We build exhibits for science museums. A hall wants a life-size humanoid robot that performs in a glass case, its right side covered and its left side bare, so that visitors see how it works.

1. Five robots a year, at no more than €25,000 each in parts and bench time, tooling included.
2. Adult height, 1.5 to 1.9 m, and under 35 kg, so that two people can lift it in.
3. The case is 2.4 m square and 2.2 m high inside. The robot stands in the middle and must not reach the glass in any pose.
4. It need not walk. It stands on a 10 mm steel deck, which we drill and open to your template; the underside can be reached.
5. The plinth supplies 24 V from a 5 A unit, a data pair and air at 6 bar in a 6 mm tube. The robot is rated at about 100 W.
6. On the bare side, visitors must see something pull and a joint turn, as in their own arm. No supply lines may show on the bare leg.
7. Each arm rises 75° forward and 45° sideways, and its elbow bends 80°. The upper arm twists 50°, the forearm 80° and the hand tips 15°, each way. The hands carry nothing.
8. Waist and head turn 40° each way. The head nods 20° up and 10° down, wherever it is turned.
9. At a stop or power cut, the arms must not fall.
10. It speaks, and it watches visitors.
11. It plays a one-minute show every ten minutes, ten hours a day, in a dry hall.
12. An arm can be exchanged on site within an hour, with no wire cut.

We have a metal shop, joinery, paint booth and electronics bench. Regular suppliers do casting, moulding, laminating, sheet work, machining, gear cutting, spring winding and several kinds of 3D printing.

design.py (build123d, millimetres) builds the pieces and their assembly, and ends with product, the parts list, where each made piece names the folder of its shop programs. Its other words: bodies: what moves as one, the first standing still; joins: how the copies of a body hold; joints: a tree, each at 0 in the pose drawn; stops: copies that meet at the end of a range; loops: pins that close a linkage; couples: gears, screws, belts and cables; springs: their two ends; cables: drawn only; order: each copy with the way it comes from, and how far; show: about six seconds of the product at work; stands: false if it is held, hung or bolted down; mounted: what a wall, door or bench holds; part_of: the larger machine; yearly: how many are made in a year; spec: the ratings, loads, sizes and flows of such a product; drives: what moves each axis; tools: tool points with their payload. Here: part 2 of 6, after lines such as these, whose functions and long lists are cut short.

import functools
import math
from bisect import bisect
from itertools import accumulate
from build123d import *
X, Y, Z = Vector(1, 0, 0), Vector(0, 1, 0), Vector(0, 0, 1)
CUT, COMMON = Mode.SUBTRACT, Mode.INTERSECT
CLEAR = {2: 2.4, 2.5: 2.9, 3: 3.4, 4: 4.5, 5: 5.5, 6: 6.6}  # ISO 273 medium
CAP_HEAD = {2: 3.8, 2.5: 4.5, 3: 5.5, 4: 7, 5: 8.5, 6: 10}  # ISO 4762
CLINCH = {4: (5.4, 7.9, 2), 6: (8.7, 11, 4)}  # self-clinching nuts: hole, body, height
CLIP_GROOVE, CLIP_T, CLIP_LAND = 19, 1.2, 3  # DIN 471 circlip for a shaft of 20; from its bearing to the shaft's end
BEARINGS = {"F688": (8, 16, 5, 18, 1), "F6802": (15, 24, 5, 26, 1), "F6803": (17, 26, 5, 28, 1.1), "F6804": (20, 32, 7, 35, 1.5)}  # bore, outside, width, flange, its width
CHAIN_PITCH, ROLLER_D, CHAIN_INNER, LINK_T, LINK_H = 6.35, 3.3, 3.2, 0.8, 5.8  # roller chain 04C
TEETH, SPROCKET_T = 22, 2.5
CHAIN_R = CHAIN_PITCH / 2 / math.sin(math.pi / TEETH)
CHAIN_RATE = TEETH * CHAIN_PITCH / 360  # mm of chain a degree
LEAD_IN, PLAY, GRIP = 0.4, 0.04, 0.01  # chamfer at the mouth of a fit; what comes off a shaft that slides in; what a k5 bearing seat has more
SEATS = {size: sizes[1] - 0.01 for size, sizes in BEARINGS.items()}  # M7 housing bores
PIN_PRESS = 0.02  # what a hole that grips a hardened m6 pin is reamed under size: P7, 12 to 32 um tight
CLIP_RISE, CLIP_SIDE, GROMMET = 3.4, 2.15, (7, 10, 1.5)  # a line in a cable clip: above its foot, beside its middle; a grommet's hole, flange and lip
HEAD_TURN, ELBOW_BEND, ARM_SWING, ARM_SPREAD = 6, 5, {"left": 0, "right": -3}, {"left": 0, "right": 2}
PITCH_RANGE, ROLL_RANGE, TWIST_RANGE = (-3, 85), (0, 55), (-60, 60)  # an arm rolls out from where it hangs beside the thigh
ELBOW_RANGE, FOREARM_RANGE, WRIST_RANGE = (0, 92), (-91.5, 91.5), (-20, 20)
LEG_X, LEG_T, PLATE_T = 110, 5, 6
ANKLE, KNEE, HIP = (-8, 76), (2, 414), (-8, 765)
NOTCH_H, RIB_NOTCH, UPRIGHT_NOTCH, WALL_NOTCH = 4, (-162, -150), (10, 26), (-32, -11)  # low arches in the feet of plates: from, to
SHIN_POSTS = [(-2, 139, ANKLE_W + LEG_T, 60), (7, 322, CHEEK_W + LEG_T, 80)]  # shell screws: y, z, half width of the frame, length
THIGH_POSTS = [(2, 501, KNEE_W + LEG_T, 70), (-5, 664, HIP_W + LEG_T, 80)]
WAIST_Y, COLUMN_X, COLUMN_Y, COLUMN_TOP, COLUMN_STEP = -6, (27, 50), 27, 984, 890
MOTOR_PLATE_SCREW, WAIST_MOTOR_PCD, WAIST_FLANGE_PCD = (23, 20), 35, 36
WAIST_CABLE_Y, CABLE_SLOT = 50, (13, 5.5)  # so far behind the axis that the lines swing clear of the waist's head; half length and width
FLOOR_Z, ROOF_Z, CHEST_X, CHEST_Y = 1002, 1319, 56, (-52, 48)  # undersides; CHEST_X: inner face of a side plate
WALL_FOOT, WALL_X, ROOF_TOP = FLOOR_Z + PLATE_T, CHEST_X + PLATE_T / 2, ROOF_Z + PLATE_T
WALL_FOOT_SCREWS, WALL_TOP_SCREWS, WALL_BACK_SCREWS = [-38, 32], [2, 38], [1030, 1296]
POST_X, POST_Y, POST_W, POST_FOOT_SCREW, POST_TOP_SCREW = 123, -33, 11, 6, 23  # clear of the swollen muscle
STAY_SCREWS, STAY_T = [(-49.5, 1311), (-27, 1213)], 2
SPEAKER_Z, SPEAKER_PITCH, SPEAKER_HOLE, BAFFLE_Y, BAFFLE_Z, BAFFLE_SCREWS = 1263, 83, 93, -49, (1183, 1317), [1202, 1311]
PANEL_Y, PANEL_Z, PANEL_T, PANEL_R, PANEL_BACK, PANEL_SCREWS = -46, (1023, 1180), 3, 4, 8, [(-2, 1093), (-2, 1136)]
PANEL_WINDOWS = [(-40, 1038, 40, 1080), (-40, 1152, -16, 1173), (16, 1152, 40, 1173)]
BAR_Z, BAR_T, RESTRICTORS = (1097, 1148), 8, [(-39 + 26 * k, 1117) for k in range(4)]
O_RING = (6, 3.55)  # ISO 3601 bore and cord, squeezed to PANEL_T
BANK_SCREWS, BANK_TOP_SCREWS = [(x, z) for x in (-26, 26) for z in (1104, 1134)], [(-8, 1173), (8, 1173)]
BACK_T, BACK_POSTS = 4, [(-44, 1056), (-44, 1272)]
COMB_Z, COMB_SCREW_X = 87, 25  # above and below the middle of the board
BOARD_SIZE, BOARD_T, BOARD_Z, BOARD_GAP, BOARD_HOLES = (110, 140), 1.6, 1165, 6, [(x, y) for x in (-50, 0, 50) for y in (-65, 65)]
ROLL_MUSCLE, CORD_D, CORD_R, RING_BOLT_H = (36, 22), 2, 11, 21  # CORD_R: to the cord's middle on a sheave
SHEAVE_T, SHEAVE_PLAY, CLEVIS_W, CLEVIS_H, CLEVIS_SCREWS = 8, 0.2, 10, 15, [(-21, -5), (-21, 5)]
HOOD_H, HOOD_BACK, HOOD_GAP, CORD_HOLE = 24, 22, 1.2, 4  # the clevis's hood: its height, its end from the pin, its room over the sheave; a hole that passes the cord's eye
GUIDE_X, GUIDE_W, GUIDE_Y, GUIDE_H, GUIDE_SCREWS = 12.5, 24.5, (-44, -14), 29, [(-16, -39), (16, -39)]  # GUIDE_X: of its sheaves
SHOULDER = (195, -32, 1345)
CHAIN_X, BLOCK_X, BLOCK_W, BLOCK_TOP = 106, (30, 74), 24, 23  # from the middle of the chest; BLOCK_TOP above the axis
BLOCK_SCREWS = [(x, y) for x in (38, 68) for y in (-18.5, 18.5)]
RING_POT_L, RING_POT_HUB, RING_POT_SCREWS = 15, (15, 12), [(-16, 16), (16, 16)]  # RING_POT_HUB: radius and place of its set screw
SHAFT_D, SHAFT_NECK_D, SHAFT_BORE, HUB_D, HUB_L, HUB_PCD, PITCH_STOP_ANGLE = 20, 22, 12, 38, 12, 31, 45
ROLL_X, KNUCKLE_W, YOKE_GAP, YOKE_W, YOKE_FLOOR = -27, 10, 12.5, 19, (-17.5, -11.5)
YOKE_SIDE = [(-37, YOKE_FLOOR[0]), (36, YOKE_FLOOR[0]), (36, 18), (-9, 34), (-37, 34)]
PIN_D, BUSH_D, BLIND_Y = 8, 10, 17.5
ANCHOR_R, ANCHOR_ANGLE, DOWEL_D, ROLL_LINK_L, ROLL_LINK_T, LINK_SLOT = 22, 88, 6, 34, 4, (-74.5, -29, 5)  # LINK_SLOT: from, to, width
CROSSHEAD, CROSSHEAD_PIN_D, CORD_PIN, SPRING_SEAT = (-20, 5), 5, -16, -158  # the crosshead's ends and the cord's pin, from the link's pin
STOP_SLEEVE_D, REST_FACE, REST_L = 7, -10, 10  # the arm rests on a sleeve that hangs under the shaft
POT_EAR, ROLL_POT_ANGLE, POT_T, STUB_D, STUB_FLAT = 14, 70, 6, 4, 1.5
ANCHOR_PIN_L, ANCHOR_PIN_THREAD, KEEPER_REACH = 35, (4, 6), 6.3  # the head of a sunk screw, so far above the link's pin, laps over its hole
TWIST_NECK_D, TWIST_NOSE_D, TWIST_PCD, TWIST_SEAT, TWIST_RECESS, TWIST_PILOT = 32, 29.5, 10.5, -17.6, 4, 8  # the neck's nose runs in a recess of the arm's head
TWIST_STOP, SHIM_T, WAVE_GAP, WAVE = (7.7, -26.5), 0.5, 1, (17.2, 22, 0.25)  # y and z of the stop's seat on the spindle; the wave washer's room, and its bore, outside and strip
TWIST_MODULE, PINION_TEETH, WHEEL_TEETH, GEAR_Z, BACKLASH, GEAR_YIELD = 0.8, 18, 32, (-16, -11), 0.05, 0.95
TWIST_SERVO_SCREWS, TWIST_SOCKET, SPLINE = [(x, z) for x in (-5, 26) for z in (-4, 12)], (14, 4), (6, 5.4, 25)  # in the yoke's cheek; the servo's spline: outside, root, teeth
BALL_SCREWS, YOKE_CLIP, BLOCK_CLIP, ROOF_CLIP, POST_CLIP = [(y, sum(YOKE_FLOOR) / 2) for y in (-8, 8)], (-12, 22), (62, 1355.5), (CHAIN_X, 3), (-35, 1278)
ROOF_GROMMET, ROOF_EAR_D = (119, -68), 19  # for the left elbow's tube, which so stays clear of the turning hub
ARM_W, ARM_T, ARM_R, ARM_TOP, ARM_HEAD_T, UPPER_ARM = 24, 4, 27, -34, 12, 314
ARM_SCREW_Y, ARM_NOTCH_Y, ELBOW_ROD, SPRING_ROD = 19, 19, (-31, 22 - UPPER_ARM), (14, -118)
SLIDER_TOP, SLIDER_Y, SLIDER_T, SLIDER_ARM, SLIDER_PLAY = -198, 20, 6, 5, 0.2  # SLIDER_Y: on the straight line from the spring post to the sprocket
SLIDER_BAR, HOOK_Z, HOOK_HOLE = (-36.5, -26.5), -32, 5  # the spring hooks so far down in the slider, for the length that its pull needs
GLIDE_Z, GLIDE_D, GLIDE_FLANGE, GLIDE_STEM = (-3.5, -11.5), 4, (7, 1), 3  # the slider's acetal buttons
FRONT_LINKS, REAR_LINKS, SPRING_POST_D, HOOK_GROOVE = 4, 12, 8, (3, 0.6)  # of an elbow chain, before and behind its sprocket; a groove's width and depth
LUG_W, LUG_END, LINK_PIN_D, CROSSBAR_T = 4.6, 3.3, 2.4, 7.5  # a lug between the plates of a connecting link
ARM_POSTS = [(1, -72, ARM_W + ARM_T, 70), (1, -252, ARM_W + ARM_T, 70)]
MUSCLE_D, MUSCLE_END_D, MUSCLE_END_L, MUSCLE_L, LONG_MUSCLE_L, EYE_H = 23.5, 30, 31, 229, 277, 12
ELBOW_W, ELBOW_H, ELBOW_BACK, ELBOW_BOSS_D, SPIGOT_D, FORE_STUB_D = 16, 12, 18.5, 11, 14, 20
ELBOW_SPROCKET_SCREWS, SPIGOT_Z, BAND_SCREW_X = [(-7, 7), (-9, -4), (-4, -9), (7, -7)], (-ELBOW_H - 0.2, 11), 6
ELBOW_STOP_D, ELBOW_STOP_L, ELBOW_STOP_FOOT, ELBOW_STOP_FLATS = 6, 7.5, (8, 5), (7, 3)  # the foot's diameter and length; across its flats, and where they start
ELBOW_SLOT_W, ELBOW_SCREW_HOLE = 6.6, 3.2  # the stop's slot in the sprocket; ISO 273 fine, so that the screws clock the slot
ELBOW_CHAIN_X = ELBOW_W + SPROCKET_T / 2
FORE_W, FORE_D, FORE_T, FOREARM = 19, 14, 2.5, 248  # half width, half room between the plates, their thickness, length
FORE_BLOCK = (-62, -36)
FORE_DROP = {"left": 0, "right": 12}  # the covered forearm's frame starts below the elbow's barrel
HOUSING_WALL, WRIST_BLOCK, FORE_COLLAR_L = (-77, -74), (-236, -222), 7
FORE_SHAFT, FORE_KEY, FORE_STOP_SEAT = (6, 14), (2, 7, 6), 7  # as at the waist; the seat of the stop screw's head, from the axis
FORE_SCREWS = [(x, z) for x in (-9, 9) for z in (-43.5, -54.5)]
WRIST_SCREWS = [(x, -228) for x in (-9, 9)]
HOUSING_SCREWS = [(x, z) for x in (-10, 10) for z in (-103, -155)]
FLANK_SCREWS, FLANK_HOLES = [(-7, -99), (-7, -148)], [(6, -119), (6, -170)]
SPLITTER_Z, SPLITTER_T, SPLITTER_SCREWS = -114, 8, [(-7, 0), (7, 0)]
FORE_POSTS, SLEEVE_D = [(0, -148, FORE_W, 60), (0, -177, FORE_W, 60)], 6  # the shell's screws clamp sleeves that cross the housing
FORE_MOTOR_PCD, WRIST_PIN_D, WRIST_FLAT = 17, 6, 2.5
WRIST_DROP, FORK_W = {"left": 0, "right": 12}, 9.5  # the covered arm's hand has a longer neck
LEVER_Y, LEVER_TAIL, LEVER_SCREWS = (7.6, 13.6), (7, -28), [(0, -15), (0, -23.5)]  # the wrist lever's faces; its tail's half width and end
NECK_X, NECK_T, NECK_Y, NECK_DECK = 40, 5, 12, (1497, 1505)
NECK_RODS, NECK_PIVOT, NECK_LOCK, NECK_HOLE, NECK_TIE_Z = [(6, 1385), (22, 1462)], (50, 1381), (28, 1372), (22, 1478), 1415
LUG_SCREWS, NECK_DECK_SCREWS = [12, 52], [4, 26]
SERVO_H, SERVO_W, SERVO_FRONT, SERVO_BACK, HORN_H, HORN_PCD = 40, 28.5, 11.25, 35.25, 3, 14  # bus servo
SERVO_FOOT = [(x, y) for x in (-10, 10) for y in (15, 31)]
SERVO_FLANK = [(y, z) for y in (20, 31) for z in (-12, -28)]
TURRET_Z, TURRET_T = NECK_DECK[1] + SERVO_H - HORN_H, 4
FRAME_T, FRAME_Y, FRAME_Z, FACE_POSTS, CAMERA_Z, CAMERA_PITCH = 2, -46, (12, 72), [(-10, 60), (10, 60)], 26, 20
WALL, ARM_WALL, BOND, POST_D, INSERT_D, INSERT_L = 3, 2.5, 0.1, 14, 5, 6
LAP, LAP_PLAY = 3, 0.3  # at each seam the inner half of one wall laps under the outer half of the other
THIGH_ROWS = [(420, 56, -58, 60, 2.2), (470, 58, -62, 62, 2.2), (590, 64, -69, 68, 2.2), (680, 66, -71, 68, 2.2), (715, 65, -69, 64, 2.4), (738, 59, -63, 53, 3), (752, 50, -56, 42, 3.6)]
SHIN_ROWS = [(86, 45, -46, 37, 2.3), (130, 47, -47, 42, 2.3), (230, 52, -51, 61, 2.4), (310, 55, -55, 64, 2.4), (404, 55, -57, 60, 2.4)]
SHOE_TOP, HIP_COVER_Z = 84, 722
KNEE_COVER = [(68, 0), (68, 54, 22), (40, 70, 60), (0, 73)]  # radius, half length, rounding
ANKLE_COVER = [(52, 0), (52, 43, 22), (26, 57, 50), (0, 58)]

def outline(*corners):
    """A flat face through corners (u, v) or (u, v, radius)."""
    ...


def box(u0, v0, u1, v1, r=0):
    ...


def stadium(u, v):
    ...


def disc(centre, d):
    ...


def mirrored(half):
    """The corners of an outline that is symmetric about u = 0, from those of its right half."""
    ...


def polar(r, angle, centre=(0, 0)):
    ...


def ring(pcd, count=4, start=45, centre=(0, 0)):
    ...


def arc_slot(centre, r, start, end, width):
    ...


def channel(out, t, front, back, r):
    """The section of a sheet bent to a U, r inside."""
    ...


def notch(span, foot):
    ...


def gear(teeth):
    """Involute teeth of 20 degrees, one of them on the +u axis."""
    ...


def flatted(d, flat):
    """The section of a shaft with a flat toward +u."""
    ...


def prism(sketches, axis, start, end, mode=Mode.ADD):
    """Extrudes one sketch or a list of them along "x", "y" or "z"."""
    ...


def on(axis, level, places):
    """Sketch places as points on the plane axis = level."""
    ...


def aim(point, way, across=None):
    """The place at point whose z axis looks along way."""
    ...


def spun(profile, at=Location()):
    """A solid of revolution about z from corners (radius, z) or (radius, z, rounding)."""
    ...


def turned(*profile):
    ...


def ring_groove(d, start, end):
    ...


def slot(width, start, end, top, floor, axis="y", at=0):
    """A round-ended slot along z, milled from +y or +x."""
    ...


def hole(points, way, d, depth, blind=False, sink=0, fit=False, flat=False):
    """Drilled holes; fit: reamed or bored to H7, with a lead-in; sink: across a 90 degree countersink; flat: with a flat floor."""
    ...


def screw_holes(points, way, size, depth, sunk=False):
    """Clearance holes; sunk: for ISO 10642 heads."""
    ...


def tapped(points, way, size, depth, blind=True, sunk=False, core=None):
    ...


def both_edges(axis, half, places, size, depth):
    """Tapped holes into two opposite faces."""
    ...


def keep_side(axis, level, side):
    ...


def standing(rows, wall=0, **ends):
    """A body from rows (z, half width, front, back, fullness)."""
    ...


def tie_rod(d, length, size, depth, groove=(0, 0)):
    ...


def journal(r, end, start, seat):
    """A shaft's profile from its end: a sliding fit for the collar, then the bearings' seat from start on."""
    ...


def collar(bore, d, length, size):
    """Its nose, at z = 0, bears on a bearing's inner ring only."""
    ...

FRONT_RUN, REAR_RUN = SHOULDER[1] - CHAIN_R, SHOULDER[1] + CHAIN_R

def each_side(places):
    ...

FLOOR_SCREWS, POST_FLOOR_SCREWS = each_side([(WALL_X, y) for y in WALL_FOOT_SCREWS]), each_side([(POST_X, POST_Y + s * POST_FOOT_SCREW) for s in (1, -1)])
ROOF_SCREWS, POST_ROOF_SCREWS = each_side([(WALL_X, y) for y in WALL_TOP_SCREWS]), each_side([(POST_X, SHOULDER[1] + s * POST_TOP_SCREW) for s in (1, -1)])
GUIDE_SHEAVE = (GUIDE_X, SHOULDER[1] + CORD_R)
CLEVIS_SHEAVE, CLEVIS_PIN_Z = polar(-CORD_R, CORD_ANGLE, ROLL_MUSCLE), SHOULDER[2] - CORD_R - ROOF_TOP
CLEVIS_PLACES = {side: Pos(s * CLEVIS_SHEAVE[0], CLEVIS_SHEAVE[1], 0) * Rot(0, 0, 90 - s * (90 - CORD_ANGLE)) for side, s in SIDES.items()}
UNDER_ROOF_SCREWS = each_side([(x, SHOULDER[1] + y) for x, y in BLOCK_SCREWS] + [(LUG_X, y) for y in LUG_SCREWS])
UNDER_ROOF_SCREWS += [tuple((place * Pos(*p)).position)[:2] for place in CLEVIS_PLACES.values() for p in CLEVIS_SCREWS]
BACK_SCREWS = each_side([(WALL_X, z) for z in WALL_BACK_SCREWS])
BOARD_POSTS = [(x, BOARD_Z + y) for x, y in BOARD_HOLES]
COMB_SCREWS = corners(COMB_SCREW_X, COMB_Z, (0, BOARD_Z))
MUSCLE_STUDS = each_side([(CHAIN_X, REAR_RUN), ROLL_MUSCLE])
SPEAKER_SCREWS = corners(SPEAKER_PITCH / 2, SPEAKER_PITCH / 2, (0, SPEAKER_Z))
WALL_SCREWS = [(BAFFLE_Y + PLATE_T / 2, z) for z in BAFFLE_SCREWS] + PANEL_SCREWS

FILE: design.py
def make_chest_floor():
    with BuildPart() as plate:
        prism(outline(*mirrored([(74, -54, 40), (POST_X + 4, -65, 22), (POST_X + 4, -8, 30), (118, 30, 14), (72, 52, 20), (34, 52, 10), (22, WAIST_CABLE_Y + 12, 8)])), "z", 0, PLATE_T)
        prism(Pos(0, WAIST_CABLE_Y) * stadium(*CABLE_SLOT), "z", 0, PLATE_T, CUT)
        hole([(0, WAIST_Y, 0)], Z, SHAFT_D, PLATE_T, fit=True)
        screw_holes(on("z", 0, ring(WAIST_FLANGE_PCD, centre=(0, WAIST_Y))), Z, 5, PLATE_T)
        screw_holes(on("z", 0, FLOOR_SCREWS + POST_FLOOR_SCREWS), Z, 4, PLATE_T)
        hole(on("z", 0, MUSCLE_STUDS), Z, 10.5, PLATE_T)
        tapped(on("z", 0, each_side([(CHAIN_X, FRONT_RUN)])), Z, 6, PLATE_T, blind=False)
    return plate.part


def make_chest_side():
    front, back = CHEST_Y
    with BuildPart() as plate:
        prism(outline((front, WALL_FOOT), (back, WALL_FOOT), (back, ROOF_Z), (-6, ROOF_Z), (-6, 1303, 4), (-34, 1303, 4), (-34, ROOF_Z), (front, ROOF_Z)), "x", -PLATE_T / 2, PLATE_T / 2)
        prism([box(-28, 1221, -13, 1294, 7.5), box(-2, 1264, 16, 1292, 9), box(-16, 1030, -4, 1078, 6), box(10, 1150, 34, 1240, 12), notch(WALL_NOTCH, WALL_FOOT)], "x", -PLATE_T, PLATE_T, CUT)
        screw_holes(on("x", PLATE_T / 2, WALL_SCREWS), -X, 4, PLATE_T)
        tapped(on("z", WALL_FOOT, [(0, y) for y in WALL_FOOT_SCREWS]), Z, 4, 8)
        tapped(on("z", ROOF_Z, [(0, y) for y in WALL_TOP_SCREWS]), -Z, 4, 8)
        tapped(on("y", back, [(0, z) for z in WALL_BACK_SCREWS]), -Y, 4, 10.5)
    return plate.part


def stop_flank(side, angle):
    """Foot and top of the flank on which a screw head of the shoulder's hub lands, so far from plumb."""
    sin, cos, r = math.sin(math.radians(angle)), math.cos(math.radians(angle)), CAP_HEAD[4] / 2
    reaches = (HUB_D / 2 + 0.5, (SHAFT_NECK_D / 2 + 0.6 - r * sin) / cos)
    foot, top = ((SHOULDER[1] + side * (s * sin - r * cos), SHOULDER[2] - s * cos - r * sin) for s in reaches)
    return [(foot[0], ROOF_Z), foot, top]


def make_chest_post():
    """Takes the shoulder muscle's pull from the roof to the floor. The tooth on its head stops the shoulder both ways"""
    front, back, y, reach = POST_Y - POST_W, POST_Y + POST_W, SHOULDER[1], POST_TOP_SCREW + 5
    tooth = stop_flank(1, 180 - PITCH_STOP_ANGLE - PITCH_RANGE[1]) + stop_flank(-1, PITCH_STOP_ANGLE + PITCH_RANGE[0])[::-1]
    head = [(back, ROOF_Z - 22, 8), (y + reach, ROOF_Z - 14, 3), (y + reach, ROOF_Z), *tooth, (y - reach, ROOF_Z), (y - reach, ROOF_Z - 14, 3), (front, ROOF_Z - 22, 8)]
    with BuildPart() as post:
        prism(outline((front, WALL_FOOT), (back, WALL_FOOT), *head), "x", -PLATE_T / 2, PLATE_T / 2)
        tapped([(0, POST_Y + s * POST_FOOT_SCREW, WALL_FOOT) for s in (1, -1)], Z, 4, 8)
        tapped([(0, y + s * POST_TOP_SCREW, ROOF_Z) for s in (1, -1)], -Z, 4, 8)
        tapped(on("x", PLATE_T / 2, STAY_SCREWS), -X, 3, PLATE_T, blind=False)
    return post.part


def make_chest_stay():
    """Braces the front of the post's head."""
    (ty, tz), (fy, fz) = STAY_SCREWS
    with BuildPart() as stay:
        prism(outline((ty - 8, ROOF_Z - 1, 2), (fy - 3.5, fz), (fy + 2, fz), (ty + 4, ROOF_Z - 1, 2)), "x", -STAY_T / 2, STAY_T / 2)
        prism(disc((fy, fz), 10), "x", -STAY_T / 2, STAY_T / 2)
        screw_holes(on("x", STAY_T / 2, STAY_SCREWS), -X, 3, STAY_T)
    return stay.part


def make_chest_roof():
    y, edge = SHOULDER[1], POST_X + 5
    half = [(60, -58, 30), (90, -66, 20), (edge, -66, 5), (edge, y - 15, 2), (CHAIN_X + 7, y - 15, 2), (CHAIN_X + 7, y - 28, 2), (CHAIN_X - 7, y - 28, 2), (CHAIN_X - 7, y + 28, 2),
            (CHAIN_X + 7, y + 28, 2), (CHAIN_X + 7, y + 15, 2), (edge, y + 15, 2), (edge, 6, 12), (68, 48, 20), (56, 62, 6)]
    with BuildPart() as plate:
        prism([outline(*mirrored(half)), disc(ROOF_GROMMET, ROOF_EAR_D)], "z", 0, PLATE_T)
        hole(on("z", 0, [ROOF_GROMMET]), Z, GROMMET[0], PLATE_T)
        prism([box(-21, 24, 21, 44, 8), *(place * box(-14, -4.6, 14, 4.6, 4.6) for place in CLEVIS_PLACES.values())], "z", 0, PLATE_T, CUT)  # for cables and sheaves
        screw_holes(on("z", 0, ROOF_SCREWS + POST_ROOF_SCREWS), Z, 4, PLATE_T)
        screw_holes(on("z", 0, UNDER_ROOF_SCREWS), Z, 4, PLATE_T, sunk=True)
        tapped(on("z", 0, GUIDE_SCREWS), Z, 5, PLATE_T, blind=False)
    return plate.part


def make_cord_clevis():
    """Holds the sheave over a roll muscle, which lies toward +x. Its hood keeps a slack cord on the sheave"""
    gap, rim = SHEAVE_T / 2 + SHEAVE_PLAY, CORD_R + CORD_D / 2
    with BuildPart() as clevis:
        prism(box(-26, -CLEVIS_W, rim, CLEVIS_W, 2), "z", 0, CLEVIS_H)
        prism(box(-HOOD_BACK, -CLEVIS_W, rim, CLEVIS_W, 2), "z", CLEVIS_H, HOOD_H)
        prism(box(-CORD_R - 1.3 - gap, -gap, 20, gap, 4), "z", 0, CLEVIS_PIN_Z + rim + HOOD_GAP, CUT)
        hole([(-HOOD_BACK, 0, CLEVIS_PIN_Z + CORD_R)], X, CORD_HOLE, HOOD_BACK - rim)
        hole([(0, CLEVIS_W, CLEVIS_PIN_Z)], -Y, DOWEL_D - PIN_PRESS, 2 * CLEVIS_W, fit=True)
        tapped(on("z", 0, CLEVIS_SCREWS), Z, 4, 7.5)
    return clevis.part


def make_cord_guide():
    """Holds the two sheaves that turn the cords into the shoulder shafts"""
    (front, back), level, gap = GUIDE_Y, SHOULDER[2] - ROOF_TOP, SHEAVE_T / 2 + SHEAVE_PLAY
    with BuildPart() as guide:
        prism(box(-GUIDE_W, front, GUIDE_W, back, 2), "z", 0, GUIDE_H)
        prism(box(SHOULDER[1] - CORD_D, level - gap, back, level + gap), "x", -GUIDE_W, GUIDE_W, CUT)
        hole(on("z", GUIDE_H, each_side([GUIDE_SHEAVE])), -Z, DOWEL_D - PIN_PRESS, GUIDE_H, fit=True)
        screw_holes(on("z", GUIDE_H, GUIDE_SCREWS), -Z, 5, GUIDE_H)
    return guide.part


def make_chest_back():
    """Carries the board and the chest shell"""
    with BuildPart() as plate:
        prism(box(-CHEST_X - PLATE_T - 2, WALL_FOOT + 1, CHEST_X + PLATE_T + 2, ROOF_Z - 1, 3), "y", 0, BACK_T)
        prism([box(-30, WALL_FOOT - 10, 30, BOARD_Z - COMB_Z - 6, 8), box(-30, BOARD_Z + COMB_Z + 6, 30, 1304, 8), box(-36, 1115, 36, 1215, 8)], "y", 0, BACK_T, CUT)
        screw_holes(on("y", 0, BACK_SCREWS), Y, 4, BACK_T)
        tapped(on("y", 0, BOARD_POSTS + COMB_SCREWS), Y, 3, BACK_T, blind=False)
        tapped(on("y", 0, BACK_POSTS), Y, 4, BACK_T, blind=False)
    return plate.part


def make_baffle():
    with BuildPart() as plate:
        prism(box(-CHEST_X, BAFFLE_Z[0], CHEST_X, BAFFLE_Z[1], 2), "y", 0, PLATE_T)
        prism(disc((0, SPEAKER_Z), SPEAKER_HOLE), "y", 0, PLATE_T, CUT)
        tapped(on("y", 0, SPEAKER_SCREWS), Y, 4, PLATE_T, blind=False)
        both_edges("x", CHEST_X, [(PLATE_T / 2, z) for z in BAFFLE_SCREWS], 4, 7.5)
    return plate.part


def make_valve_panel():
    out, t = CHEST_X, PANEL_T
    with BuildPart() as panel:
        prism(channel(out, t, PANEL_Y, PANEL_BACK, PANEL_R), "z", *PANEL_Z)
        prism([box(*w, 2) for w in PANEL_WINDOWS], "y", PANEL_Y, PANEL_Y + t, CUT)
        screw_holes(on("y", PANEL_Y, BANK_SCREWS), Y, 4, t)
        screw_holes(on("y", PANEL_Y, BANK_TOP_SCREWS), Y, 3, t)
        hole(on("y", PANEL_Y, RESTRICTORS), Y, O_RING[0] + 2 * O_RING[1] + 0.1, t)  # each holds an O-ring
        for side in (1, -1):
            hole(on("x", side * out, PANEL_SCREWS), X * -side, CLINCH[4][0], t)
    return panel.part


def make_restrictor_bar():
    with BuildPart() as bar:
        prism(box(-CHEST_X + 1, BAR_Z[0], CHEST_X - 1, BAR_Z[1], 1), "y", 0, BAR_T)
        screw_holes(on("y", 0, BANK_SCREWS), Y, 4, BAR_T)
        tapped(on("y", 0, RESTRICTORS), Y, 6, BAR_T, blind=False)
    return bar.part


# ======== Shoulders

BLOCK_L = BLOCK_X[1] - BLOCK_X[0]
ROLL_POT_SCREWS = ring(2 * POT_EAR, 2, ROLL_POT_ANGLE, (ROLL_X, 0))
CLIP_X = BLOCK_X[0] - BEARINGS["F6804"][4] - SHOULDER[0]
SHAFT_END, SHAFT_TIP = CLIP_X - CLIP_LAND, ROLL_X + KNUCKLE_W
SPROCKET_FACE = CHAIN_X + SPROCKET_T / 2 - SHOULDER[0]
REST_X = YOKE_SIDE[0][0] - STOP_SLEEVE_D / 2


def anchor(roll):
    """Where the link pulls on the yoke."""
    return polar(ANCHOR_R, ANCHOR_ANGLE + roll, (ROLL_X, 0))


def crosshead_x(roll):
    x, z = anchor(roll)
    return x - math.sqrt(ROLL_LINK_L ** 2 - z * z)


def link_slope(roll):
    return math.degrees(math.asin(anchor(roll)[1] / ROLL_LINK_L))


def make_shoulder_block():
    """x = 0 at its outer face."""
    foot = ROOF_TOP - SHOULDER[2]
    with BuildPart() as block:
        prism(outline((-BLOCK_W, foot), (BLOCK_W, foot), (BLOCK_W, BLOCK_TOP, 3), (-BLOCK_W, BLOCK_TOP, 3)), "x", -BLOCK_L, 0)
        hole([(0, 0, 0)], -X, SEATS["F6804"], BLOCK_L, fit=True)
        tapped(on("x", 0, RING_POT_SCREWS), -X, 3, 7)
        tapped(on("z", foot, [(x - BLOCK_X[1], y) for x, y in BLOCK_SCREWS]), Z, 4, 7.5)
    return block.part


def make_shoulder_shaft():
    """Lies along z here, +y up. The roll cord runs along its axis to the crosshead in its bore."""
    r, neck, seat = (SHAFT_D - 0.01) / 2, SHAFT_NECK_D / 2, BLOCK_X[1] + BEARINGS["F6804"][4] - SHOULDER[0]  # h6: it slides into its bearings
    face, back, (land_x, land_z) = SPROCKET_FACE, SPROCKET_FACE + HUB_L, anchor(ROLL_RANGE[1])
    with BuildPart() as shaft:
        turned((0, SHAFT_END), (r - 0.5, SHAFT_END), (r, SHAFT_END + 0.5), (r, seat), (neck - PLAY / 2, seat), (neck - PLAY / 2, face), (HUB_D / 2, face), (HUB_D / 2, back, 1), (neck, back), (neck, SHAFT_TIP, 9.5), (0, SHAFT_TIP))
        ring_groove(CLIP_GROOVE, CLIP_X - CLIP_T - 0.1, CLIP_X)
        prism([box(side * KNUCKLE_W, ROLL_X - 20, side * 15, 0) for side in (1, -1)], "y", -15, 15, CUT)
        hole([(0, 0, SHAFT_END)], Z, 6, SPRING_SEAT - SHAFT_END + 1, blind=True, sink=8)
        hole([(0, 0, SHAFT_TIP)], -Z, SHAFT_BORE - 0.15, SHAFT_TIP - SPRING_SEAT, blind=True, flat=True)
        hole([(0, 0, SHAFT_TIP)], -Z, SHAFT_BORE, SHAFT_TIP - round(crosshead_x(ROLL_RANGE[1])) - CROSSHEAD[0] + 3, blind=True, fit=True)
        slot(LINK_SLOT[2], *LINK_SLOT[:2], neck, SHAFT_BORE / 2 - 1.5)
        prism(box(land_z - DOWEL_D / 2, land_x - 4.5, 15, land_x + 4.5), "x", -15, 15, CUT)  # the link's dowel lands here, and stops the roll
        prism(box(-15, REST_X - 4.5, REST_FACE, REST_X + 4.5), "x", -15, 15, CUT)
        hole([(KNUCKLE_W, 0, ROLL_X)], -X, PIN_D, 2 * KNUCKLE_W, fit=True)
        tapped([(neck, 0, crosshead_x(1))], -X, 6, neck - 2, blind=False, core=CROSSHEAD_PIN_D + 0.1)  # the link's pin goes in through it, and a set screw shuts it
        tapped([(0, -neck, ROLL_X)], Y, 4, neck - PIN_D / 2, blind=False)
        tapped([(0, REST_FACE, REST_X)], Y, 4, -REST_FACE - PIN_D / 2, blind=False)
        tapped(on("z", face, ring(HUB_PCD, start=0)), Z, 3, 6.5)
        tapped(on("z", back, ring(HUB_PCD, start=PITCH_STOP_ANGLE)), -Z, 4, HUB_L, blind=False)
    return shaft.part


def make_crosshead():
    """Slides in the shoulder shaft. z = 0 on the link's pin; the cord's eye goes round the other pin"""
    r, (tail, nose), gap = (SHAFT_BORE - 1.5 * PLAY) / 2, CROSSHEAD, ROLL_LINK_T + 0.2
    with BuildPart() as crosshead:
        turned((0, tail), (r - 0.3, tail), (r, tail + 0.3), (r, nose - 0.3), (r - 0.3, nose), (0, nose))
        slot(gap, -6.2, nose + gap, r, -r)
        slot(gap, tail - gap, CORD_PIN + 6.2, r, -r)
        hole([(r, 0, z) for z in (0, CORD_PIN)], -X, CROSSHEAD_PIN_D - PIN_PRESS, 2 * r, fit=True)
    return crosshead.part


def make_roll_link():
    """From the crosshead, at the origin, to the yoke"""
    small, big = CROSSHEAD_PIN_D / 2 + 1.6, DOWEL_D / 2 + 2
    with BuildPart() as link:
        with BuildSketch(Plane.XZ):
            add([disc((0, 0), 2 * small), disc((ROLL_LINK_L, 0), 2 * big)])
            add(box(0, -3, ROLL_LINK_L, 3))
        extrude(amount=ROLL_LINK_T / 2, both=True)
        for x, d in ((0, CROSSHEAD_PIN_D), (ROLL_LINK_L, DOWEL_D)):
            hole([(x, ROLL_LINK_T / 2, 0)], -Y, d + PLAY, ROLL_LINK_T, fit=True)
    return link.part


def rest_sleeve(side):
    """The yoke's floor leans on it, and so the arm hangs clear of the body."""
    lean = math.radians(ARM_SPREAD[side])
    r = ROLL_X - REST_X + (YOKE_SIDE[0][0] - ROLL_X) * math.cos(lean) - YOKE_FLOOR[1] * math.sin(lean)
    with BuildPart() as sleeve:
        turned((0, 0), (r - 0.2, 0), (r, 0.2), (r, REST_L - 0.2), (r - 0.2, REST_L), (0, REST_L))
        hole([(0, 0, 0)], Z, 4.1, REST_L)
    return sleeve.part


def make_rest_sleeve_left():
    return rest_sleeve("left")


def make_rest_sleeve_right():
    return rest_sleeve("right")


def sprocket(bore, screws, screw_hole=CLEAR[3]):
    """22 teeth for 04C roller chain, with a gap on the +u axis."""
    seat, step, edges = ROLLER_D / 2 + 0.1, 360 / TEETH, []
    for k in range(TEETH):
        a = k * step
        here, following = polar(CHAIN_R, a), polar(CHAIN_R, a + step)
        tips = [polar(CHAIN_R + 1.6, a + step / 2 + t) for t in (-1.3, 1.3)]
        edges += [Edge.make_three_point_arc(*(polar(seat, a + 180 + t, here) for t in (65, 0, -65))), Edge.make_line(polar(seat, a + 115, here), tips[0]),
                  Edge.make_line(*tips), Edge.make_line(tips[1], polar(seat, a + step + 245, following))]
    with BuildPart() as wheel:
        prism(Face(Wire(edges)), "x", -SPROCKET_T / 2, SPROCKET_T / 2)
        hole([(SPROCKET_T / 2, 0, 0)], -X, bore, SPROCKET_T, fit=True)
        hole(on("x", SPROCKET_T / 2, screws), -X, screw_hole, SPROCKET_T)
    return wheel.part


def make_shoulder_sprocket():
    return sprocket(SHAFT_NECK_D, ring(HUB_PCD, start=0))


def make_elbow_sprocket():
    """The ends of its slot land on the elbow's stop"""
    spare = math.degrees((ELBOW_SLOT_W - ELBOW_STOP_D) / 2 / POT_EAR)
    with BuildPart() as wheel:
        add(sprocket(ELBOW_BOSS_D, ELBOW_SPROCKET_SCREWS, ELBOW_SCREW_HOLE))
        prism(arc_slot((0, 0), POT_EAR, ELBOW_RANGE[0] + spare, ELBOW_RANGE[1] - spare, ELBOW_SLOT_W), "x", -SPROCKET_T, SPROCKET_T, CUT)
    return wheel.part


TWIST_FOOT = ARM_TOP - TWIST_RECESS + WAVE_GAP + SHIM_T  # under the lower bearing
TWIST_SEATS = (TWIST_SEAT, TWIST_FOOT + BEARINGS["F6803"][4])  # the faces that the two bearings' flanges lie on
TWIST_HEAD = TWIST_SEAT + BEARINGS["F6803"][4]
TWIST_RATIO, PINION_X, TWIST_FACE = WHEEL_TEETH / PINION_TEETH, TWIST_MODULE * (PINION_TEETH + WHEEL_TEETH) / 2, GEAR_Z[1] + 0.5
KEEPER = polar(KEEPER_REACH, 90, anchor(0))


def make_shoulder_yoke():
    """Its neck holds the two bearings that carry the arm, its floor the twist's gears."""
    (low, top), (seat, foot), bore, flank, (u, v) = YOKE_FLOOR, TWIST_SEATS, SEATS["F6803"], SERVO_W / 2, TWIST_SOCKET
    edge = polar(bore / 2, TWIST_RANGE[1] + math.degrees(math.asin(STOP_SLEEVE_D / bore)))[0]
    with BuildPart() as yoke:
        prism(outline(*YOKE_SIDE), "y", -YOKE_W, YOKE_W)
        prism(disc((0, 0), TWIST_NECK_D), "z", ARM_TOP + 0.5, low)
        prism(disc((0, 0), TWIST_NOSE_D), "z", foot, low)
        prism([box(-50, -YOKE_GAP, 0, YOKE_GAP), box(-21.3, -flank - 0.3, 50, flank, 8.5)], "z", top, 40, CUT)
        prism([disc((0, 0), BEARINGS["F6803"][3] + 0.3), disc((PINION_X, 0), TWIST_MODULE * (PINION_TEETH + 4))], "z", seat, top, CUT)
        prism(box(edge, TWIST_STOP[1] - 3.8, 20, TWIST_STOP[1] + 3.8), "x", -20, 20, CUT)
        hole([(ROLL_X, YOKE_W, 0)], -Y, BUSH_D, YOKE_W + BLIND_Y, blind=True, fit=True, flat=True)
        hole(on("y", YOKE_W, [anchor(0)]), -Y, DOWEL_D - PIN_PRESS, YOKE_W + BLIND_Y, blind=True, fit=True, flat=True)
        tapped(on("y", YOKE_W, [KEEPER]), -Y, 4, YOKE_W - YOKE_GAP, blind=False, sunk=True)
        tapped(on("y", YOKE_W, ROLL_POT_SCREWS), -Y, 3, YOKE_W - YOKE_GAP)
        screw_holes(on("y", YOKE_W, TWIST_SERVO_SCREWS), -Y, 3, YOKE_W - flank, sunk=True)
        hole([(u, YOKE_W, v)], -Y, 14, YOKE_W - flank)  # for the servo's plug
        hole([(0, 0, foot)], Z, bore, seat - foot, fit=True)
        hole([(ROLL_X, 0, low)], Z, 5.5, top - low)  # for the roll pin's set screw
        tapped(on("x", YOKE_SIDE[1][0], BALL_SCREWS), -X, 3, 7)
    return yoke.part

def make_twist_spindle():
    """Hangs on the upper bearing by the shoulder under its wheel"""
    r, end, (seat, z) = (BEARINGS["F6803"][0] - 0.01) / 2, ARM_TOP - TWIST_PILOT, TWIST_STOP  # h6: the wave washer slides the lower ring along it
    (low, top), tip = GEAR_Z, TWIST_MODULE * (WHEEL_TEETH / 2 + 1)
    with BuildPart() as spindle:
        turned((0, end), (r - 0.5, end), (r, end + 0.5), (r, TWIST_HEAD), (9.8, TWIST_HEAD), (9.8, low), (tip, low), (tip, top), (0, top))
        prism(disc((0, 0), 3 * tip), "z", low, top, CUT)
        prism(gear(WHEEL_TEETH), "z", low, top)
        prism(box(seat, z - 4, 12, z + 4), "x", -12, 12, CUT)
        tapped(on("z", end, ring(TWIST_PCD)), Z, 3, 9)
        tapped([(0, seat, z)], -Y, 4, 9.5)
    return spindle.part


def make_roll_bush():
    """Flanged; z = 0 on the cheek"""
    r, flange, length = BUSH_D / 2 + 0.022, YOKE_GAP - KNUCKLE_W - 0.1, BLIND_Y - YOKE_GAP - 0.2
    with BuildPart() as bush:
        turned((0, -flange), (7, -flange), (7, 0), (r, 0), (r, length - 0.3), (r - 0.3, length), (0, length))
        hole([(0, 0, -flange)], Z, PIN_D + 0.03, flange + length, fit=True)  # pressing closes it by so much
    return bush.part


def pivot_pin(r, start, end):
    """Turns a potentiometer by the flatted stub beyond z = end."""
    tip = end + POT_T
    turned((0, start), (r - 0.4, start), (r, start + 0.4), (r, end - 0.4), (r - 0.4, end), (STUB_D / 2 - 0.02, end), (STUB_D / 2 - 0.02, tip - 0.3), (STUB_D / 2 - 0.3, tip), (0, tip))
    prism(box(STUB_FLAT - 0.02, end + 0.2, 5, tip + 1), "y", -5, 5, CUT)


def make_roll_pin():
    with BuildPart() as pin:
        pivot_pin((PIN_D - PLAY) / 2, 0.5 - BLIND_Y, YOKE_W - 0.2)
        prism(box(PIN_D / 2 - 0.5, -3, 6, 3), "y", -5, 5, CUT)  # for the set screw
    return pin.part


# ======== Arms

SLIDER_TRAVEL = [(a - ELBOW_BEND) * CHAIN_RATE for a in ELBOW_RANGE]
ARM_HEAD_Z = ARM_TOP - ARM_HEAD_T
YOKE_PIN = FRONT_LINKS * CHAIN_PITCH + ELBOW_BEND * CHAIN_RATE - UPPER_ARM - (ARM_HEAD_Z - MUSCLE_L)
SLIDER_PIN = REAR_LINKS * CHAIN_PITCH - ELBOW_BEND * CHAIN_RATE - UPPER_ARM - SLIDER_TOP
SLIDER_W = ARM_W - SLIDER_PLAY - GLIDE_FLANGE[1]
ARM_HEAD_SCREWS = [(y, ARM_TOP - ARM_HEAD_T / 2) for y in (-ARM_SCREW_Y, ARM_SCREW_Y)]
ELBOW_POT_SCREWS = [(y, -UPPER_ARM) for y in (-POT_EAR, POT_EAR)]


def make_arm_head():
    """Screwed home against the end of the twist spindle; it holds the elbow muscle in its nose."""
    with BuildPart() as plate:
        prism(outline(*mirrored([(9, -38, 3), (15, -ARM_R, 2), (ARM_W, -ARM_R), (ARM_W, ARM_R), (9, ARM_R, 1), (9, ARM_NOTCH_Y, 3)])), "z", -ARM_HEAD_T, 0)
        prism(disc((0, 0), TWIST_NOSE_D + 1), "z", -TWIST_RECESS, 0, CUT)
        hole([(0, 0, -TWIST_RECESS)], -Z, BEARINGS["F6803"][0], TWIST_PILOT - TWIST_RECESS, blind=True, fit=True, flat=True)
        screw_holes(on("z", -ARM_HEAD_T, ring(TWIST_PCD)), Z, 3, ARM_HEAD_T - TWIST_PILOT, sunk=True)
        tapped([(0, -CHAIN_R, -ARM_HEAD_T)], Z, 10, ARM_HEAD_T, blind=False)
        both_edges("x", ARM_W, [(y, -ARM_HEAD_T / 2) for y, _ in ARM_HEAD_SCREWS], 4, 9.5)
    return plate.part


def make_arm_plate():
    ry, rz = ELBOW_ROD
    high, low = (SLIDER_TOP + z - travel + spare for z, travel, spare in zip(GLIDE_Z, SLIDER_TRAVEL, (3.5, -3.5)))
    with BuildPart() as plate:
        prism(outline((-ARM_R, ARM_TOP), (-ARM_R, rz + 12, 8), (ry - 5, rz + 2, 5), (ry - 5, rz - 4, 4), (-ARM_R, rz - 11, 6), (-ARM_R, -UPPER_ARM - ARM_R, ARM_R), (ARM_R, -UPPER_ARM - ARM_R, ARM_R), (ARM_R, ARM_TOP)), "x", -ARM_T / 2, ARM_T / 2)
        prism(disc((0, -101), 21), "x", -ARM_T, ARM_T, CUT)
        slot(GLIDE_D + 2 * SLIDER_PLAY, low, high, ARM_T / 2, -ARM_T / 2 - 0.3, "x", SPRING_ROD[0])
        hole([(ARM_T / 2, 21.5, -204)], -X, 2, ARM_T)
        hole([(ARM_T / 2, 0, -UPPER_ARM)], -X, SEATS["F688"], ARM_T, fit=True)
        screw_holes(on("x", ARM_T / 2, ARM_HEAD_SCREWS + [p[:2] for p in ARM_POSTS]), -X, 4, ARM_T)
        screw_holes(on("x", ARM_T / 2, [ELBOW_ROD, SPRING_ROD]), -X, 3, ARM_T)
        tapped(on("x", ARM_T / 2, ELBOW_POT_SCREWS), -X, 3, ARM_T, blind=False)
    return plate.part


def make_arm_rod():
    return tie_rod(6, 2 * ARM_W, 3, 7.5)


def make_spring_post():
    """Its groove keeps the spring's hook in the middle."""
    return tie_rod(SPRING_POST_D, 2 * ARM_W, 3, 7.5, HOOK_GROOVE)


def make_spring_slider():
    """Joins the return spring to both chains, in one plane; its ears carry the glide buttons. z = 0 at its top."""
    (root, top), inner, outer, end = SLIDER_BAR, ELBOW_CHAIN_X - LUG_W / 2, ELBOW_CHAIN_X + LUG_W / 2, SLIDER_PIN - LUG_END
    w, gap, y = SLIDER_W, SLIDER_W - SLIDER_ARM, SPRING_ROD[0] - SLIDER_Y
    half = [(inner, root, 3), (inner, end), (outer, end), (outer, root, 3), (w, root), (w, 0), (gap, 0), (gap, top, 4)]
    with BuildPart() as slider:
        prism(outline(*mirrored(half)), "y", -SLIDER_T / 2, SLIDER_T / 2)
        prism([box(side * gap, sum(GLIDE_Z), side * w, 0) for side in (1, -1)], "y", y - GLIDE_FLANGE[0] / 2, 0)
        for side in (1, -1):
            hole([(0, side * SLIDER_T / 2, HOOK_Z)], Y * -side, HOOK_HOLE, SLIDER_T, sink=HOOK_HOLE + 2)
            hole([(side * outer, 0, SLIDER_PIN)], X * -side, LINK_PIN_D, LUG_W)
            hole([(side * w, y, z) for z in GLIDE_Z], X * -side, GLIDE_STEM, SLIDER_ARM, fit=True)
    return slider.part


def make_glide_button():
    """Its nose runs in an arm plate's slot, its flange on the plate. z = 0 on the slider"""
    stem, nose, (d, t) = (GLIDE_STEM + 0.05) / 2, GLIDE_D / 2, GLIDE_FLANGE
    start, end = 0.5 - SLIDER_ARM, t + ARM_T
    with BuildPart() as button:
        turned((0, start), (stem - 0.3, start), (stem, start + 0.3), (stem, 0), (d / 2, 0), (d / 2, t), (nose, t), (nose, end - 0.3), (nose - 0.3, end), (0, end))
    return button.part


def make_chain_yoke():
    """Joins the muscle to both chains. z = 0 under the muscle."""
    inner, outer, end = ELBOW_CHAIN_X - LUG_W / 2, ELBOW_CHAIN_X + LUG_W / 2, YOKE_PIN - LUG_END
    with BuildPart() as yoke:
        prism(outline(*mirrored([(outer, 0, 2), (outer, end), (inner, end), (inner, -CROSSBAR_T, 2)])), "y", -5, 5)
        screw_holes([(0, 0, 0)], -Z, 6, CROSSBAR_T)
        for side in (1, -1):
            hole([(side * outer, 0, YOKE_PIN)], X * -side, LINK_PIN_D, LUG_W)
    return yoke.part


def make_elbow_block():
    w, h, boss = ELBOW_W, ELBOW_H, ARM_W - BEARINGS["F688"][4] - 0.1
    with BuildPart() as block:
        prism(outline((-h, -h, 1.5), (h, -h), (ELBOW_BACK, -4.5), (ELBOW_BACK, 4.5), (h, h), (-h, h, 1.5)), "x", -w, w)
        prism(disc((0, 0), ELBOW_BOSS_D - PLAY), "x", -boss, boss)
        hole([(boss, 0, 0)], -X, PIN_D, 2 * boss, fit=True)
        both_edges("x", w, ELBOW_SPROCKET_SCREWS, 3, 5)
        hole([(0, 0, -h)], Z, SPIGOT_D, 2 * h, fit=True)
        tapped(on("y", ELBOW_BACK, [(-BAND_SCREW_X, 0), (BAND_SCREW_X, 0)]), -Y, 3, 7)
    return block.part


def make_elbow_stop():
    """Screwed home on the screw behind the elbow's axle; its nose stands in the sprocket's slot. z = 0 on the arm plate"""
    nose, (d, foot), (flats, start) = ELBOW_STOP_D / 2, ELBOW_STOP_FOOT, ELBOW_STOP_FLATS
    with BuildPart() as stop:
        turned((0, 0), (d / 2 - 0.2, 0), (d / 2, 0.2), (d / 2, foot), (nose, foot), (nose, ELBOW_STOP_L - 0.3), (nose - 0.3, ELBOW_STOP_L), (0, ELBOW_STOP_L))
        prism([box(side * flats / 2, -d, side * d, d) for side in (1, -1)], "z", start, foot, CUT)
        tapped([(0, 0, 0)], Z, 3, ELBOW_STOP_L, blind=False)
    return stop.part


def make_elbow_axle():
    half = ARM_W + ARM_T
    with BuildPart() as axle:
        pivot_pin((PIN_D - 0.01) / 2, -half, half - 0.2)  # h6: it slides out of its bearings
        prism(box(PIN_D / 2 - 0.5, -3, 6, 3), "y", -5, 5, CUT)  # for the set screw
        tapped([(0, 0, -half)], Z, 4, 8.5)
    return axle.part


FORE_COLLAR_Z = FORE_BLOCK[0] - BEARINGS["F6802"][4]


def forearm_spindle(drop):
    """Slides into the elbow block by hand; the axle is its cross pin, and a set screw in its end locks the two. The motor's key drives it in a slot, which the collar closes."""
    r, spigot, stub, (root, top) = BEARINGS["F6802"][0] / 2, (SPIGOT_D - PLAY / 2) / 2, FORE_STUB_D / 2, SPIGOT_Z
    seat, start, stop = FORE_BLOCK[1] + BEARINGS["F6802"][4] - drop, FORE_COLLAR_Z - drop, FORE_SCREWS[0][1] - drop
    end = start - FORE_COLLAR_L
    with BuildPart() as spindle:
        turned(*journal(r, end, start, seat), (8.75, seat), (8.75, seat + 0.5), (stub, seat + 0.5), (stub, root), (spigot, root), (spigot, top - 0.5), (spigot - 0.5, top), (0, top))
        hole([(0, 0, end)], Z, FORE_SHAFT[0], 10, blind=True, fit=True)
        slot(FORE_KEY[0], end - FORE_KEY[0], start, r + 0.1, FORE_SHAFT[0] / 2 - 1)
        prism(box(FORE_STOP_SEAT, stop - 2.6, 10, stop + 2.6), "x", -10, 10, CUT)
        tapped([(0, FORE_STOP_SEAT, stop)], -Y, 2.5, 7.5)
        hole([(spigot, 0, 0)], -X, PIN_D + PLAY, 2 * spigot, fit=True)
        tapped([(0, 0, top)], -Z, 4, top - 2)
    return spindle.part


def make_forearm_spindle():
    return forearm_spindle(FORE_DROP["left"])


def make_long_forearm_spindle():
    return forearm_spindle(FORE_DROP["right"])


def make_forearm_collar():
    return collar(BEARINGS["F6802"][0], 22, FORE_COLLAR_L, 3)


def make_forearm_block():
    low, top = FORE_BLOCK
    with BuildPart() as block:
        prism(box(-FORE_W, -FORE_D, FORE_W, FORE_D), "z", low, top)
        hole([(0, 0, top)], -Z, SEATS["F6802"], top - low, fit=True)
        for side in (1, -1):
            tapped(on("y", side * FORE_D, FORE_SCREWS), Y * -side, 3, 9, blind=False)
        hole([(0, FORE_D, FORE_SCREWS[0][1])], -Y, 5.5, 4)  # the stop screw goes in through it
    return block.part


def make_forearm_plate():
    end = -FOREARM - FORE_W
    with BuildPart() as plate:
        prism(outline((-FORE_W, FORE_BLOCK[1], 3), (-FORE_W, end, FORE_W), (FORE_W, end, FORE_W), (FORE_W, FORE_BLOCK[1], 3)), "y", 0, FORE_T)
        screw_holes(on("y", 0, FORE_SCREWS + WRIST_SCREWS + HOUSING_SCREWS), Y, 3, FORE_T)
        hole([(0, 0, -FOREARM)], Y, WRIST_PIN_D, FORE_T, fit=True)
    return plate.part


def make_forearm_housing():
    """The black body between the plates, in which the twist motor hangs. Its inside is"""
    (floor, ceiling), top, low = HOUSING_WALL, FORE_BLOCK[0] - 0.2, WRIST_BLOCK[1] + 0.2
    with BuildPart() as housing:
        prism(box(-FORE_W, -FORE_D, FORE_W, FORE_D, 1), "z", low, top)
        prism(box(-13.5, ceiling, 13.5, top), "y", -FORE_D, FORE_D, CUT)
        prism(disc((0, 0), 22.6), "z", low, floor, CUT)
        prism([disc((0, 0), 13.3), *(disc(p, CLEAR[2]) for p in ring(FORE_MOTOR_PCD, 2, 0))], "z", floor, ceiling, CUT)
        prism([disc(p[:2], SLEEVE_D + 0.2) for p in FORE_POSTS], "x", -FORE_W, FORE_W, CUT)
        prism([disc(p, 2.3) for p in HOUSING_SCREWS], "y", FORE_D - 8, FORE_D, CUT)
        prism([disc(p, 2.3) for p in FLANK_SCREWS] + [disc(p, 2) for p in FLANK_HOLES], "x", FORE_W - 7.5, FORE_W, CUT)
        prism([disc((y, SPLITTER_Z), 2.3) for y, _ in SPLITTER_SCREWS], "x", -FORE_W, 7 - FORE_W, CUT)
        prism(box(-9, -169, 9, -156, 4), "x", -FORE_W, 0, CUT)  # both motors' plugs come out here
    return housing.part


def make_wrist_block():
    low, top = WRIST_BLOCK
    with BuildPart() as block:
        prism(box(-FORE_W, -FORE_D, FORE_W, FORE_D), "z", low, top)
        hole([(0, 0, top)], -Z, 16, top - low, fit=True)
        both_edges("y", FORE_D, WRIST_SCREWS, 3, 6.5)
        tapped([(-FORE_W, 0, (low + top) / 2)], X, 4, FORE_W, blind=False)
    return block.part


def gable(reach):
    """Half the head of a prong, whose slopes lie flat under the wrist block at the ends of the range."""
    ridge = polar(reach, 90 - WRIST_RANGE[1])
    return [(FORK_W, ridge[1] - (FORK_W - ridge[0]) * math.tan(math.radians(WRIST_RANGE[1]))), ridge]


def make_wrist_lever():
    """The hand's rear prong: keyed on the pin's flat, it takes the torque to the hand by its tail, and its gable stops the wrist"""
    (front, back), (w, end) = LEVER_Y, LEVER_TAIL
    with BuildPart() as lever:
        prism(outline(*mirrored([(w, end, 3), (w, -10), (FORK_W, -7), *gable(WRIST_BLOCK[0] + FOREARM)])), "y", front, back)
        hole([(0, back, 0)], -Y, 2 * WRIST_FLAT - 0.2, back - front)
        prism(flatted(WRIST_PIN_D, WRIST_FLAT), "y", front, back, CUT)
        screw_holes(on("y", back, LEVER_SCREWS), -Y, 3, back - front, sunk=True)
        tapped([(FORK_W, (front + back) / 2, 0)], -X, 3, FORK_W - 1, blind=False)
    return lever.part


def make_wrist_pin():
    r, half = (WRIST_PIN_D - PLAY) / 2, FORE_D + FORE_T + 0.1
    with BuildPart() as pin:
        turned((0, -half), (r - 0.3, -half), (r, 0.3 - half), (r, half), (4.5, half), (4.5, half + 1.5), (0, half + 1.5))
        prism(box(WRIST_FLAT - 0.02, -half - 1, 6, FORE_D), "y", -5, 5, CUT)
        tapped([(0, 0, -half)], Z, 3, 6.5)
    return pin.part


def coil(d, wire, length):
    with BuildPart() as spring:
        Cylinder(d / 2, length, align=(Align.CENTER, Align.CENTER, Align.MIN))
        Cylinder(d / 2 - wire, length, align=(Align.CENTER, Align.CENTER, Align.MIN), mode=CUT)
    return spring.part


SPRING_WIRE = 2.5  # thick enough that the hooks bend at under half the wire's strength
SPRING_FOOT = Vector(0, SLIDER_Y, SLIDER_TOP + HOOK_Z + (HOOK_HOLE - SPRING_WIRE) / 2 - 0.3)  # the middle of the lower hook's wire
SPRING_SPAN = Vector(0, *SPRING_ROD) - SPRING_FOOT
ELBOW_SPRING = dict(d=22, wire=SPRING_WIRE, length=round(SPRING_SPAN.length + (SPRING_POST_D + SPRING_WIRE) / 2 - HOOK_GROOVE[1], 1))
ELBOW_SPRING_N = (55, 129)  # N at both ends of the stroke; it straightens the spread and twisted arm against its weight
SHOULDER_SPRING, SHOULDER_SPRING_N = dict(d=11, wire=1.3, length=80), (16, 45)
ROLL_SPRING, ROLL_SPRING_FREE, ROLL_SPRING_N = dict(d=11, wire=1.6), 102.5, (45, 108)  # pushes the crosshead back, and so brings in an arm that its weight does not
ROLL_SPRING_L = {side: round(crosshead_x(roll) + CROSSHEAD[0] - SPRING_SEAT, 2) for side, roll in ARM_SPREAD.items()}


def make_elbow_spring():
    return coil(**ELBOW_SPRING)


def make_shoulder_spring():
    return coil(**SHOULDER_SPRING)


def make_roll_spring_left():
    return coil(**ROLL_SPRING, length=ROLL_SPRING_L["left"])


def make_roll_spring_right():
    return coil(**ROLL_SPRING, length=ROLL_SPRING_L["right"])


# ======== Neck

NECK_DECK_PLACES = [(y, sum(NECK_DECK) / 2) for y in NECK_DECK_SCREWS]


def make_neck_lug():
    with BuildPart() as lug:
        prism(outline((0, ROOF_TOP), (62, ROOF_TOP), (62, 1411, 4), (46, 1411, 8), (0, 1358, 6)), "x", -PLATE_T / 2, PLATE_T / 2)
        screw_holes(on("x", PLATE_T / 2, [NECK_PIVOT, NECK_LOCK]), -X, 4, PLATE_T)
        tapped(on("z", ROOF_TOP, [(0, y) for y in LUG_SCREWS]), Z, 4, 7.5)
    return lug.part


def make_neck_plate():
    with BuildPart() as plate:
        prism(outline((-4, 1364, 8), (59, 1364, 8), (59, 1390, 10), (34, 1414, 30), (34, NECK_DECK[1] + 2, 3), (-4, NECK_DECK[1] + 2, 3)), "x", -NECK_T / 2, NECK_T / 2)
        screw_holes(on("x", NECK_T / 2, [*NECK_RODS, NECK_PIVOT, *NECK_DECK_PLACES]), -X, 4, NECK_T)
        tapped(on("x", NECK_T / 2, [NECK_LOCK]), -X, 4, NECK_T, blind=False)
        hole(on("x", NECK_T / 2, [NECK_HOLE]), -X, 3, NECK_T)
    return plate.part


def make_neck_rod():
    return tie_rod(8, 2 * NECK_X, 4, 10.5)


def make_neck_deck():
    """y = 0 on the axis that the head turns about"""
    t = NECK_DECK[1] - NECK_DECK[0]
    with BuildPart() as deck:
        prism(outline(*mirrored([(NECK_X, -4 - NECK_Y), (NECK_X, 34 - NECK_Y), (17, 34 - NECK_Y, 4), (17, SERVO_BACK + 2, 4)])), "z", 0, t)
        hole([(0, 0, 0)], Z, 22, t)
        screw_holes(on("z", 0, SERVO_FOOT), Z, 3, t)
        both_edges("x", NECK_X, [(y - NECK_Y, t / 2) for y in NECK_DECK_SCREWS], 4, 8.5)
    return deck.part


TURRET_SCREWS = [(SERVO_H / 2 + z, -y) for y, z in SERVO_FLANK]


def make_turret():
    """Lies on the turning servo's horn and carries the nodding servo"""
    with BuildPart() as plate:
        prism(box(-14, -37, 14, 13, 4), "z", 0, TURRET_T)
        screw_holes(on("z", TURRET_T, ring(HORN_PCD)), -Z, 3, TURRET_T, sunk=True)
        screw_holes(on("z", TURRET_T, TURRET_SCREWS), -Z, 3, TURRET_T)
    return plate.part


FRAME_CHEEK = [(FRAME_Y, FRAME_Z[0]), (-26, FRAME_Z[0], 6), (-12, -12, 12), (12, -12, 12), (12, 14, 12), (-28, FRAME_Z[1], 8), (FRAME_Y, FRAME_Z[1])]
CAMERA_SCREWS = [(x, CAMERA_Z) for x in (-CAMERA_PITCH / 2, CAMERA_PITCH / 2)]


def make_head_frame():
    """Straddles the nodding servo and carries face and camera"""
    out = SERVO_H / 2 + FRAME_T
    with BuildPart() as frame:
        prism(channel(out, FRAME_T, FRAME_Y, 20, FRAME_T), "z", -20, 80)
        prism(outline(*FRAME_CHEEK), "x", -out, out, COMMON)
        screw_holes(on("y", FRAME_Y, FACE_POSTS), Y, 4, FRAME_T)
        screw_holes(on("y", FRAME_Y, CAMERA_SCREWS), Y, 3, FRAME_T)
        for side in (1, -1):
            screw_holes(on("x", side * out, ring(HORN_PCD)), X * -side, 3, FRAME_T)
    return frame.part


def make_control_board():
    w, h = BOARD_SIZE
    with BuildPart() as board:
        prism(box(-w / 2, -h / 2, w / 2, h / 2), "z", 0, BOARD_T)
        prism([disc(p, 3.2) for p in BOARD_HOLES], "z", 0, BOARD_T, CUT)
    return board.part


# ======== Shells: sintered nylon, filled and painted

def barrel(profile, centre, grow=0):
    """A joint cover's body about a lateral axis."""
    half = [(c[0] + grow * bool(c[0]), c[1] + grow * bool(c[1]), *(r + grow for r in c[2:])) for c in profile[1:]]
    return spun(half + [(c[0], -c[1], *c[2:]) for c in reversed(half)], aim((0, *centre), X, -Y if centre == KNEE else Y))


def posted(room, posts, lugs=()):
    """The room in a limb's shell, less the posts that reach in from its sides to the frame, and the lugs that cross it."""
    return room.cut(*[Solid.make_cylinder(POST_D / 2, 90, Plane((side * w, y, z), z_dir=X * side)) for y, z, w, _ in posts for side in (1, -1)],
                    *[Solid.make_cylinder(POST_D / 2, 180, Plane((-90, y, z), z_dir=X)) for y, z, *_ in lugs])


def slab(axis, *levels):
    way = {"x": X, "y": Y, "z": Z}[axis]
    return aim(way * min(levels), way) * Pos(-1500, -1500, 0) * Solid.make_box(3000, 3000, max(levels) - min(levels))


def tongue(form, wall, axis, level, side):
    """Keeps one side of a seam, and the inner half of the wall beyond it. form(depth) is the shell's body, so far under its skin."""
    keep_side(axis, level - side * LAP, side)
    add(slab(axis, level, level - side * (LAP + 1)) - form((wall + LAP_PLAY) / 2), mode=CUT)


def rebate(form, wall, axis, level, side):
    """Keeps one side of a seam, and makes room for the other side's tongue."""
    keep_side(axis, level, side)
    add(slab(axis, level - side, level + side * LAP) & form((wall - LAP_PLAY) / 2), mode=CUT)


def screw_seat(w, length):
    """Where the head of a screw bears that passes through the frame and 5 into the insert beyond."""
    return w + 5 - length


def limb_half(shell, form, wall, posts, side, tongued=-1):
    """The inner half (1) takes the inserts, the outer half (-1) the screws' heads."""
    with BuildPart() as half:
        add(shell)
        (tongue if side == tongued else rebate)(form, wall, "x", 0, side)
        for y, z, w, length in posts:
            if side > 0:
                prism(disc((y, z), INSERT_D), "x", w, w + INSERT_L + 2, CUT)
            else:
                prism(disc((y, z), CLEAR[4]), "x", screw_seat(w, length), LAP, CUT)
                prism(disc((y, z), 8), "x", -120, screw_seat(w, length), CUT)
    return half.part


@functools.cache
def thigh_form(depth):
    return standing(THIGH_ROWS, depth)


@functools.cache
def thigh_shell():
    with BuildPart() as shell:
        add(thigh_form(0))
        add(posted(thigh_form(WALL), THIGH_POSTS), mode=CUT)
        add(barrel(KNEE_COVER, KNEE, BOND), mode=CUT)
        prism(box(-22, HIP_COVER_Z + 13, 22, 770, 4), "y", -90, 90, CUT)  # passes the pelvis plates
    return shell.part


def make_thigh_shell_outer():
    return limb_half(thigh_shell(), thigh_form, WALL, THIGH_POSTS, -1)


@functools.cache
def inner_thigh():
    return limb_half(thigh_shell(), thigh_form, WALL, THIGH_POSTS, 1)


def make_thigh_shell_inner():
    with BuildPart() as shell:
        add(inner_thigh())
        tongue(thigh_form, WALL, "z", HIP_COVER_Z, -1)
    return shell.part


def make_hip_cover():
    with BuildPart() as cover:
        add(inner_thigh())
        rebate(thigh_form, WALL, "z", HIP_COVER_Z, 1)
    return cover.part


@functools.cache
def shin_form(depth):
    return standing(SHIN_ROWS, depth)


@functools.cache
def shin_shell():
    with BuildPart() as shell:
        add(shin_form(0))
        add(posted(shin_form(WALL), SHIN_POSTS), mode=CUT)
        add([barrel(KNEE_COVER, KNEE, 3), barrel(ANKLE_COVER, ANKLE, BOND)], mode=CUT)
    return shell.part


def make_shin_shell_outer():
    return limb_half(shin_shell(), shin_form, WALL, SHIN_POSTS, -1)
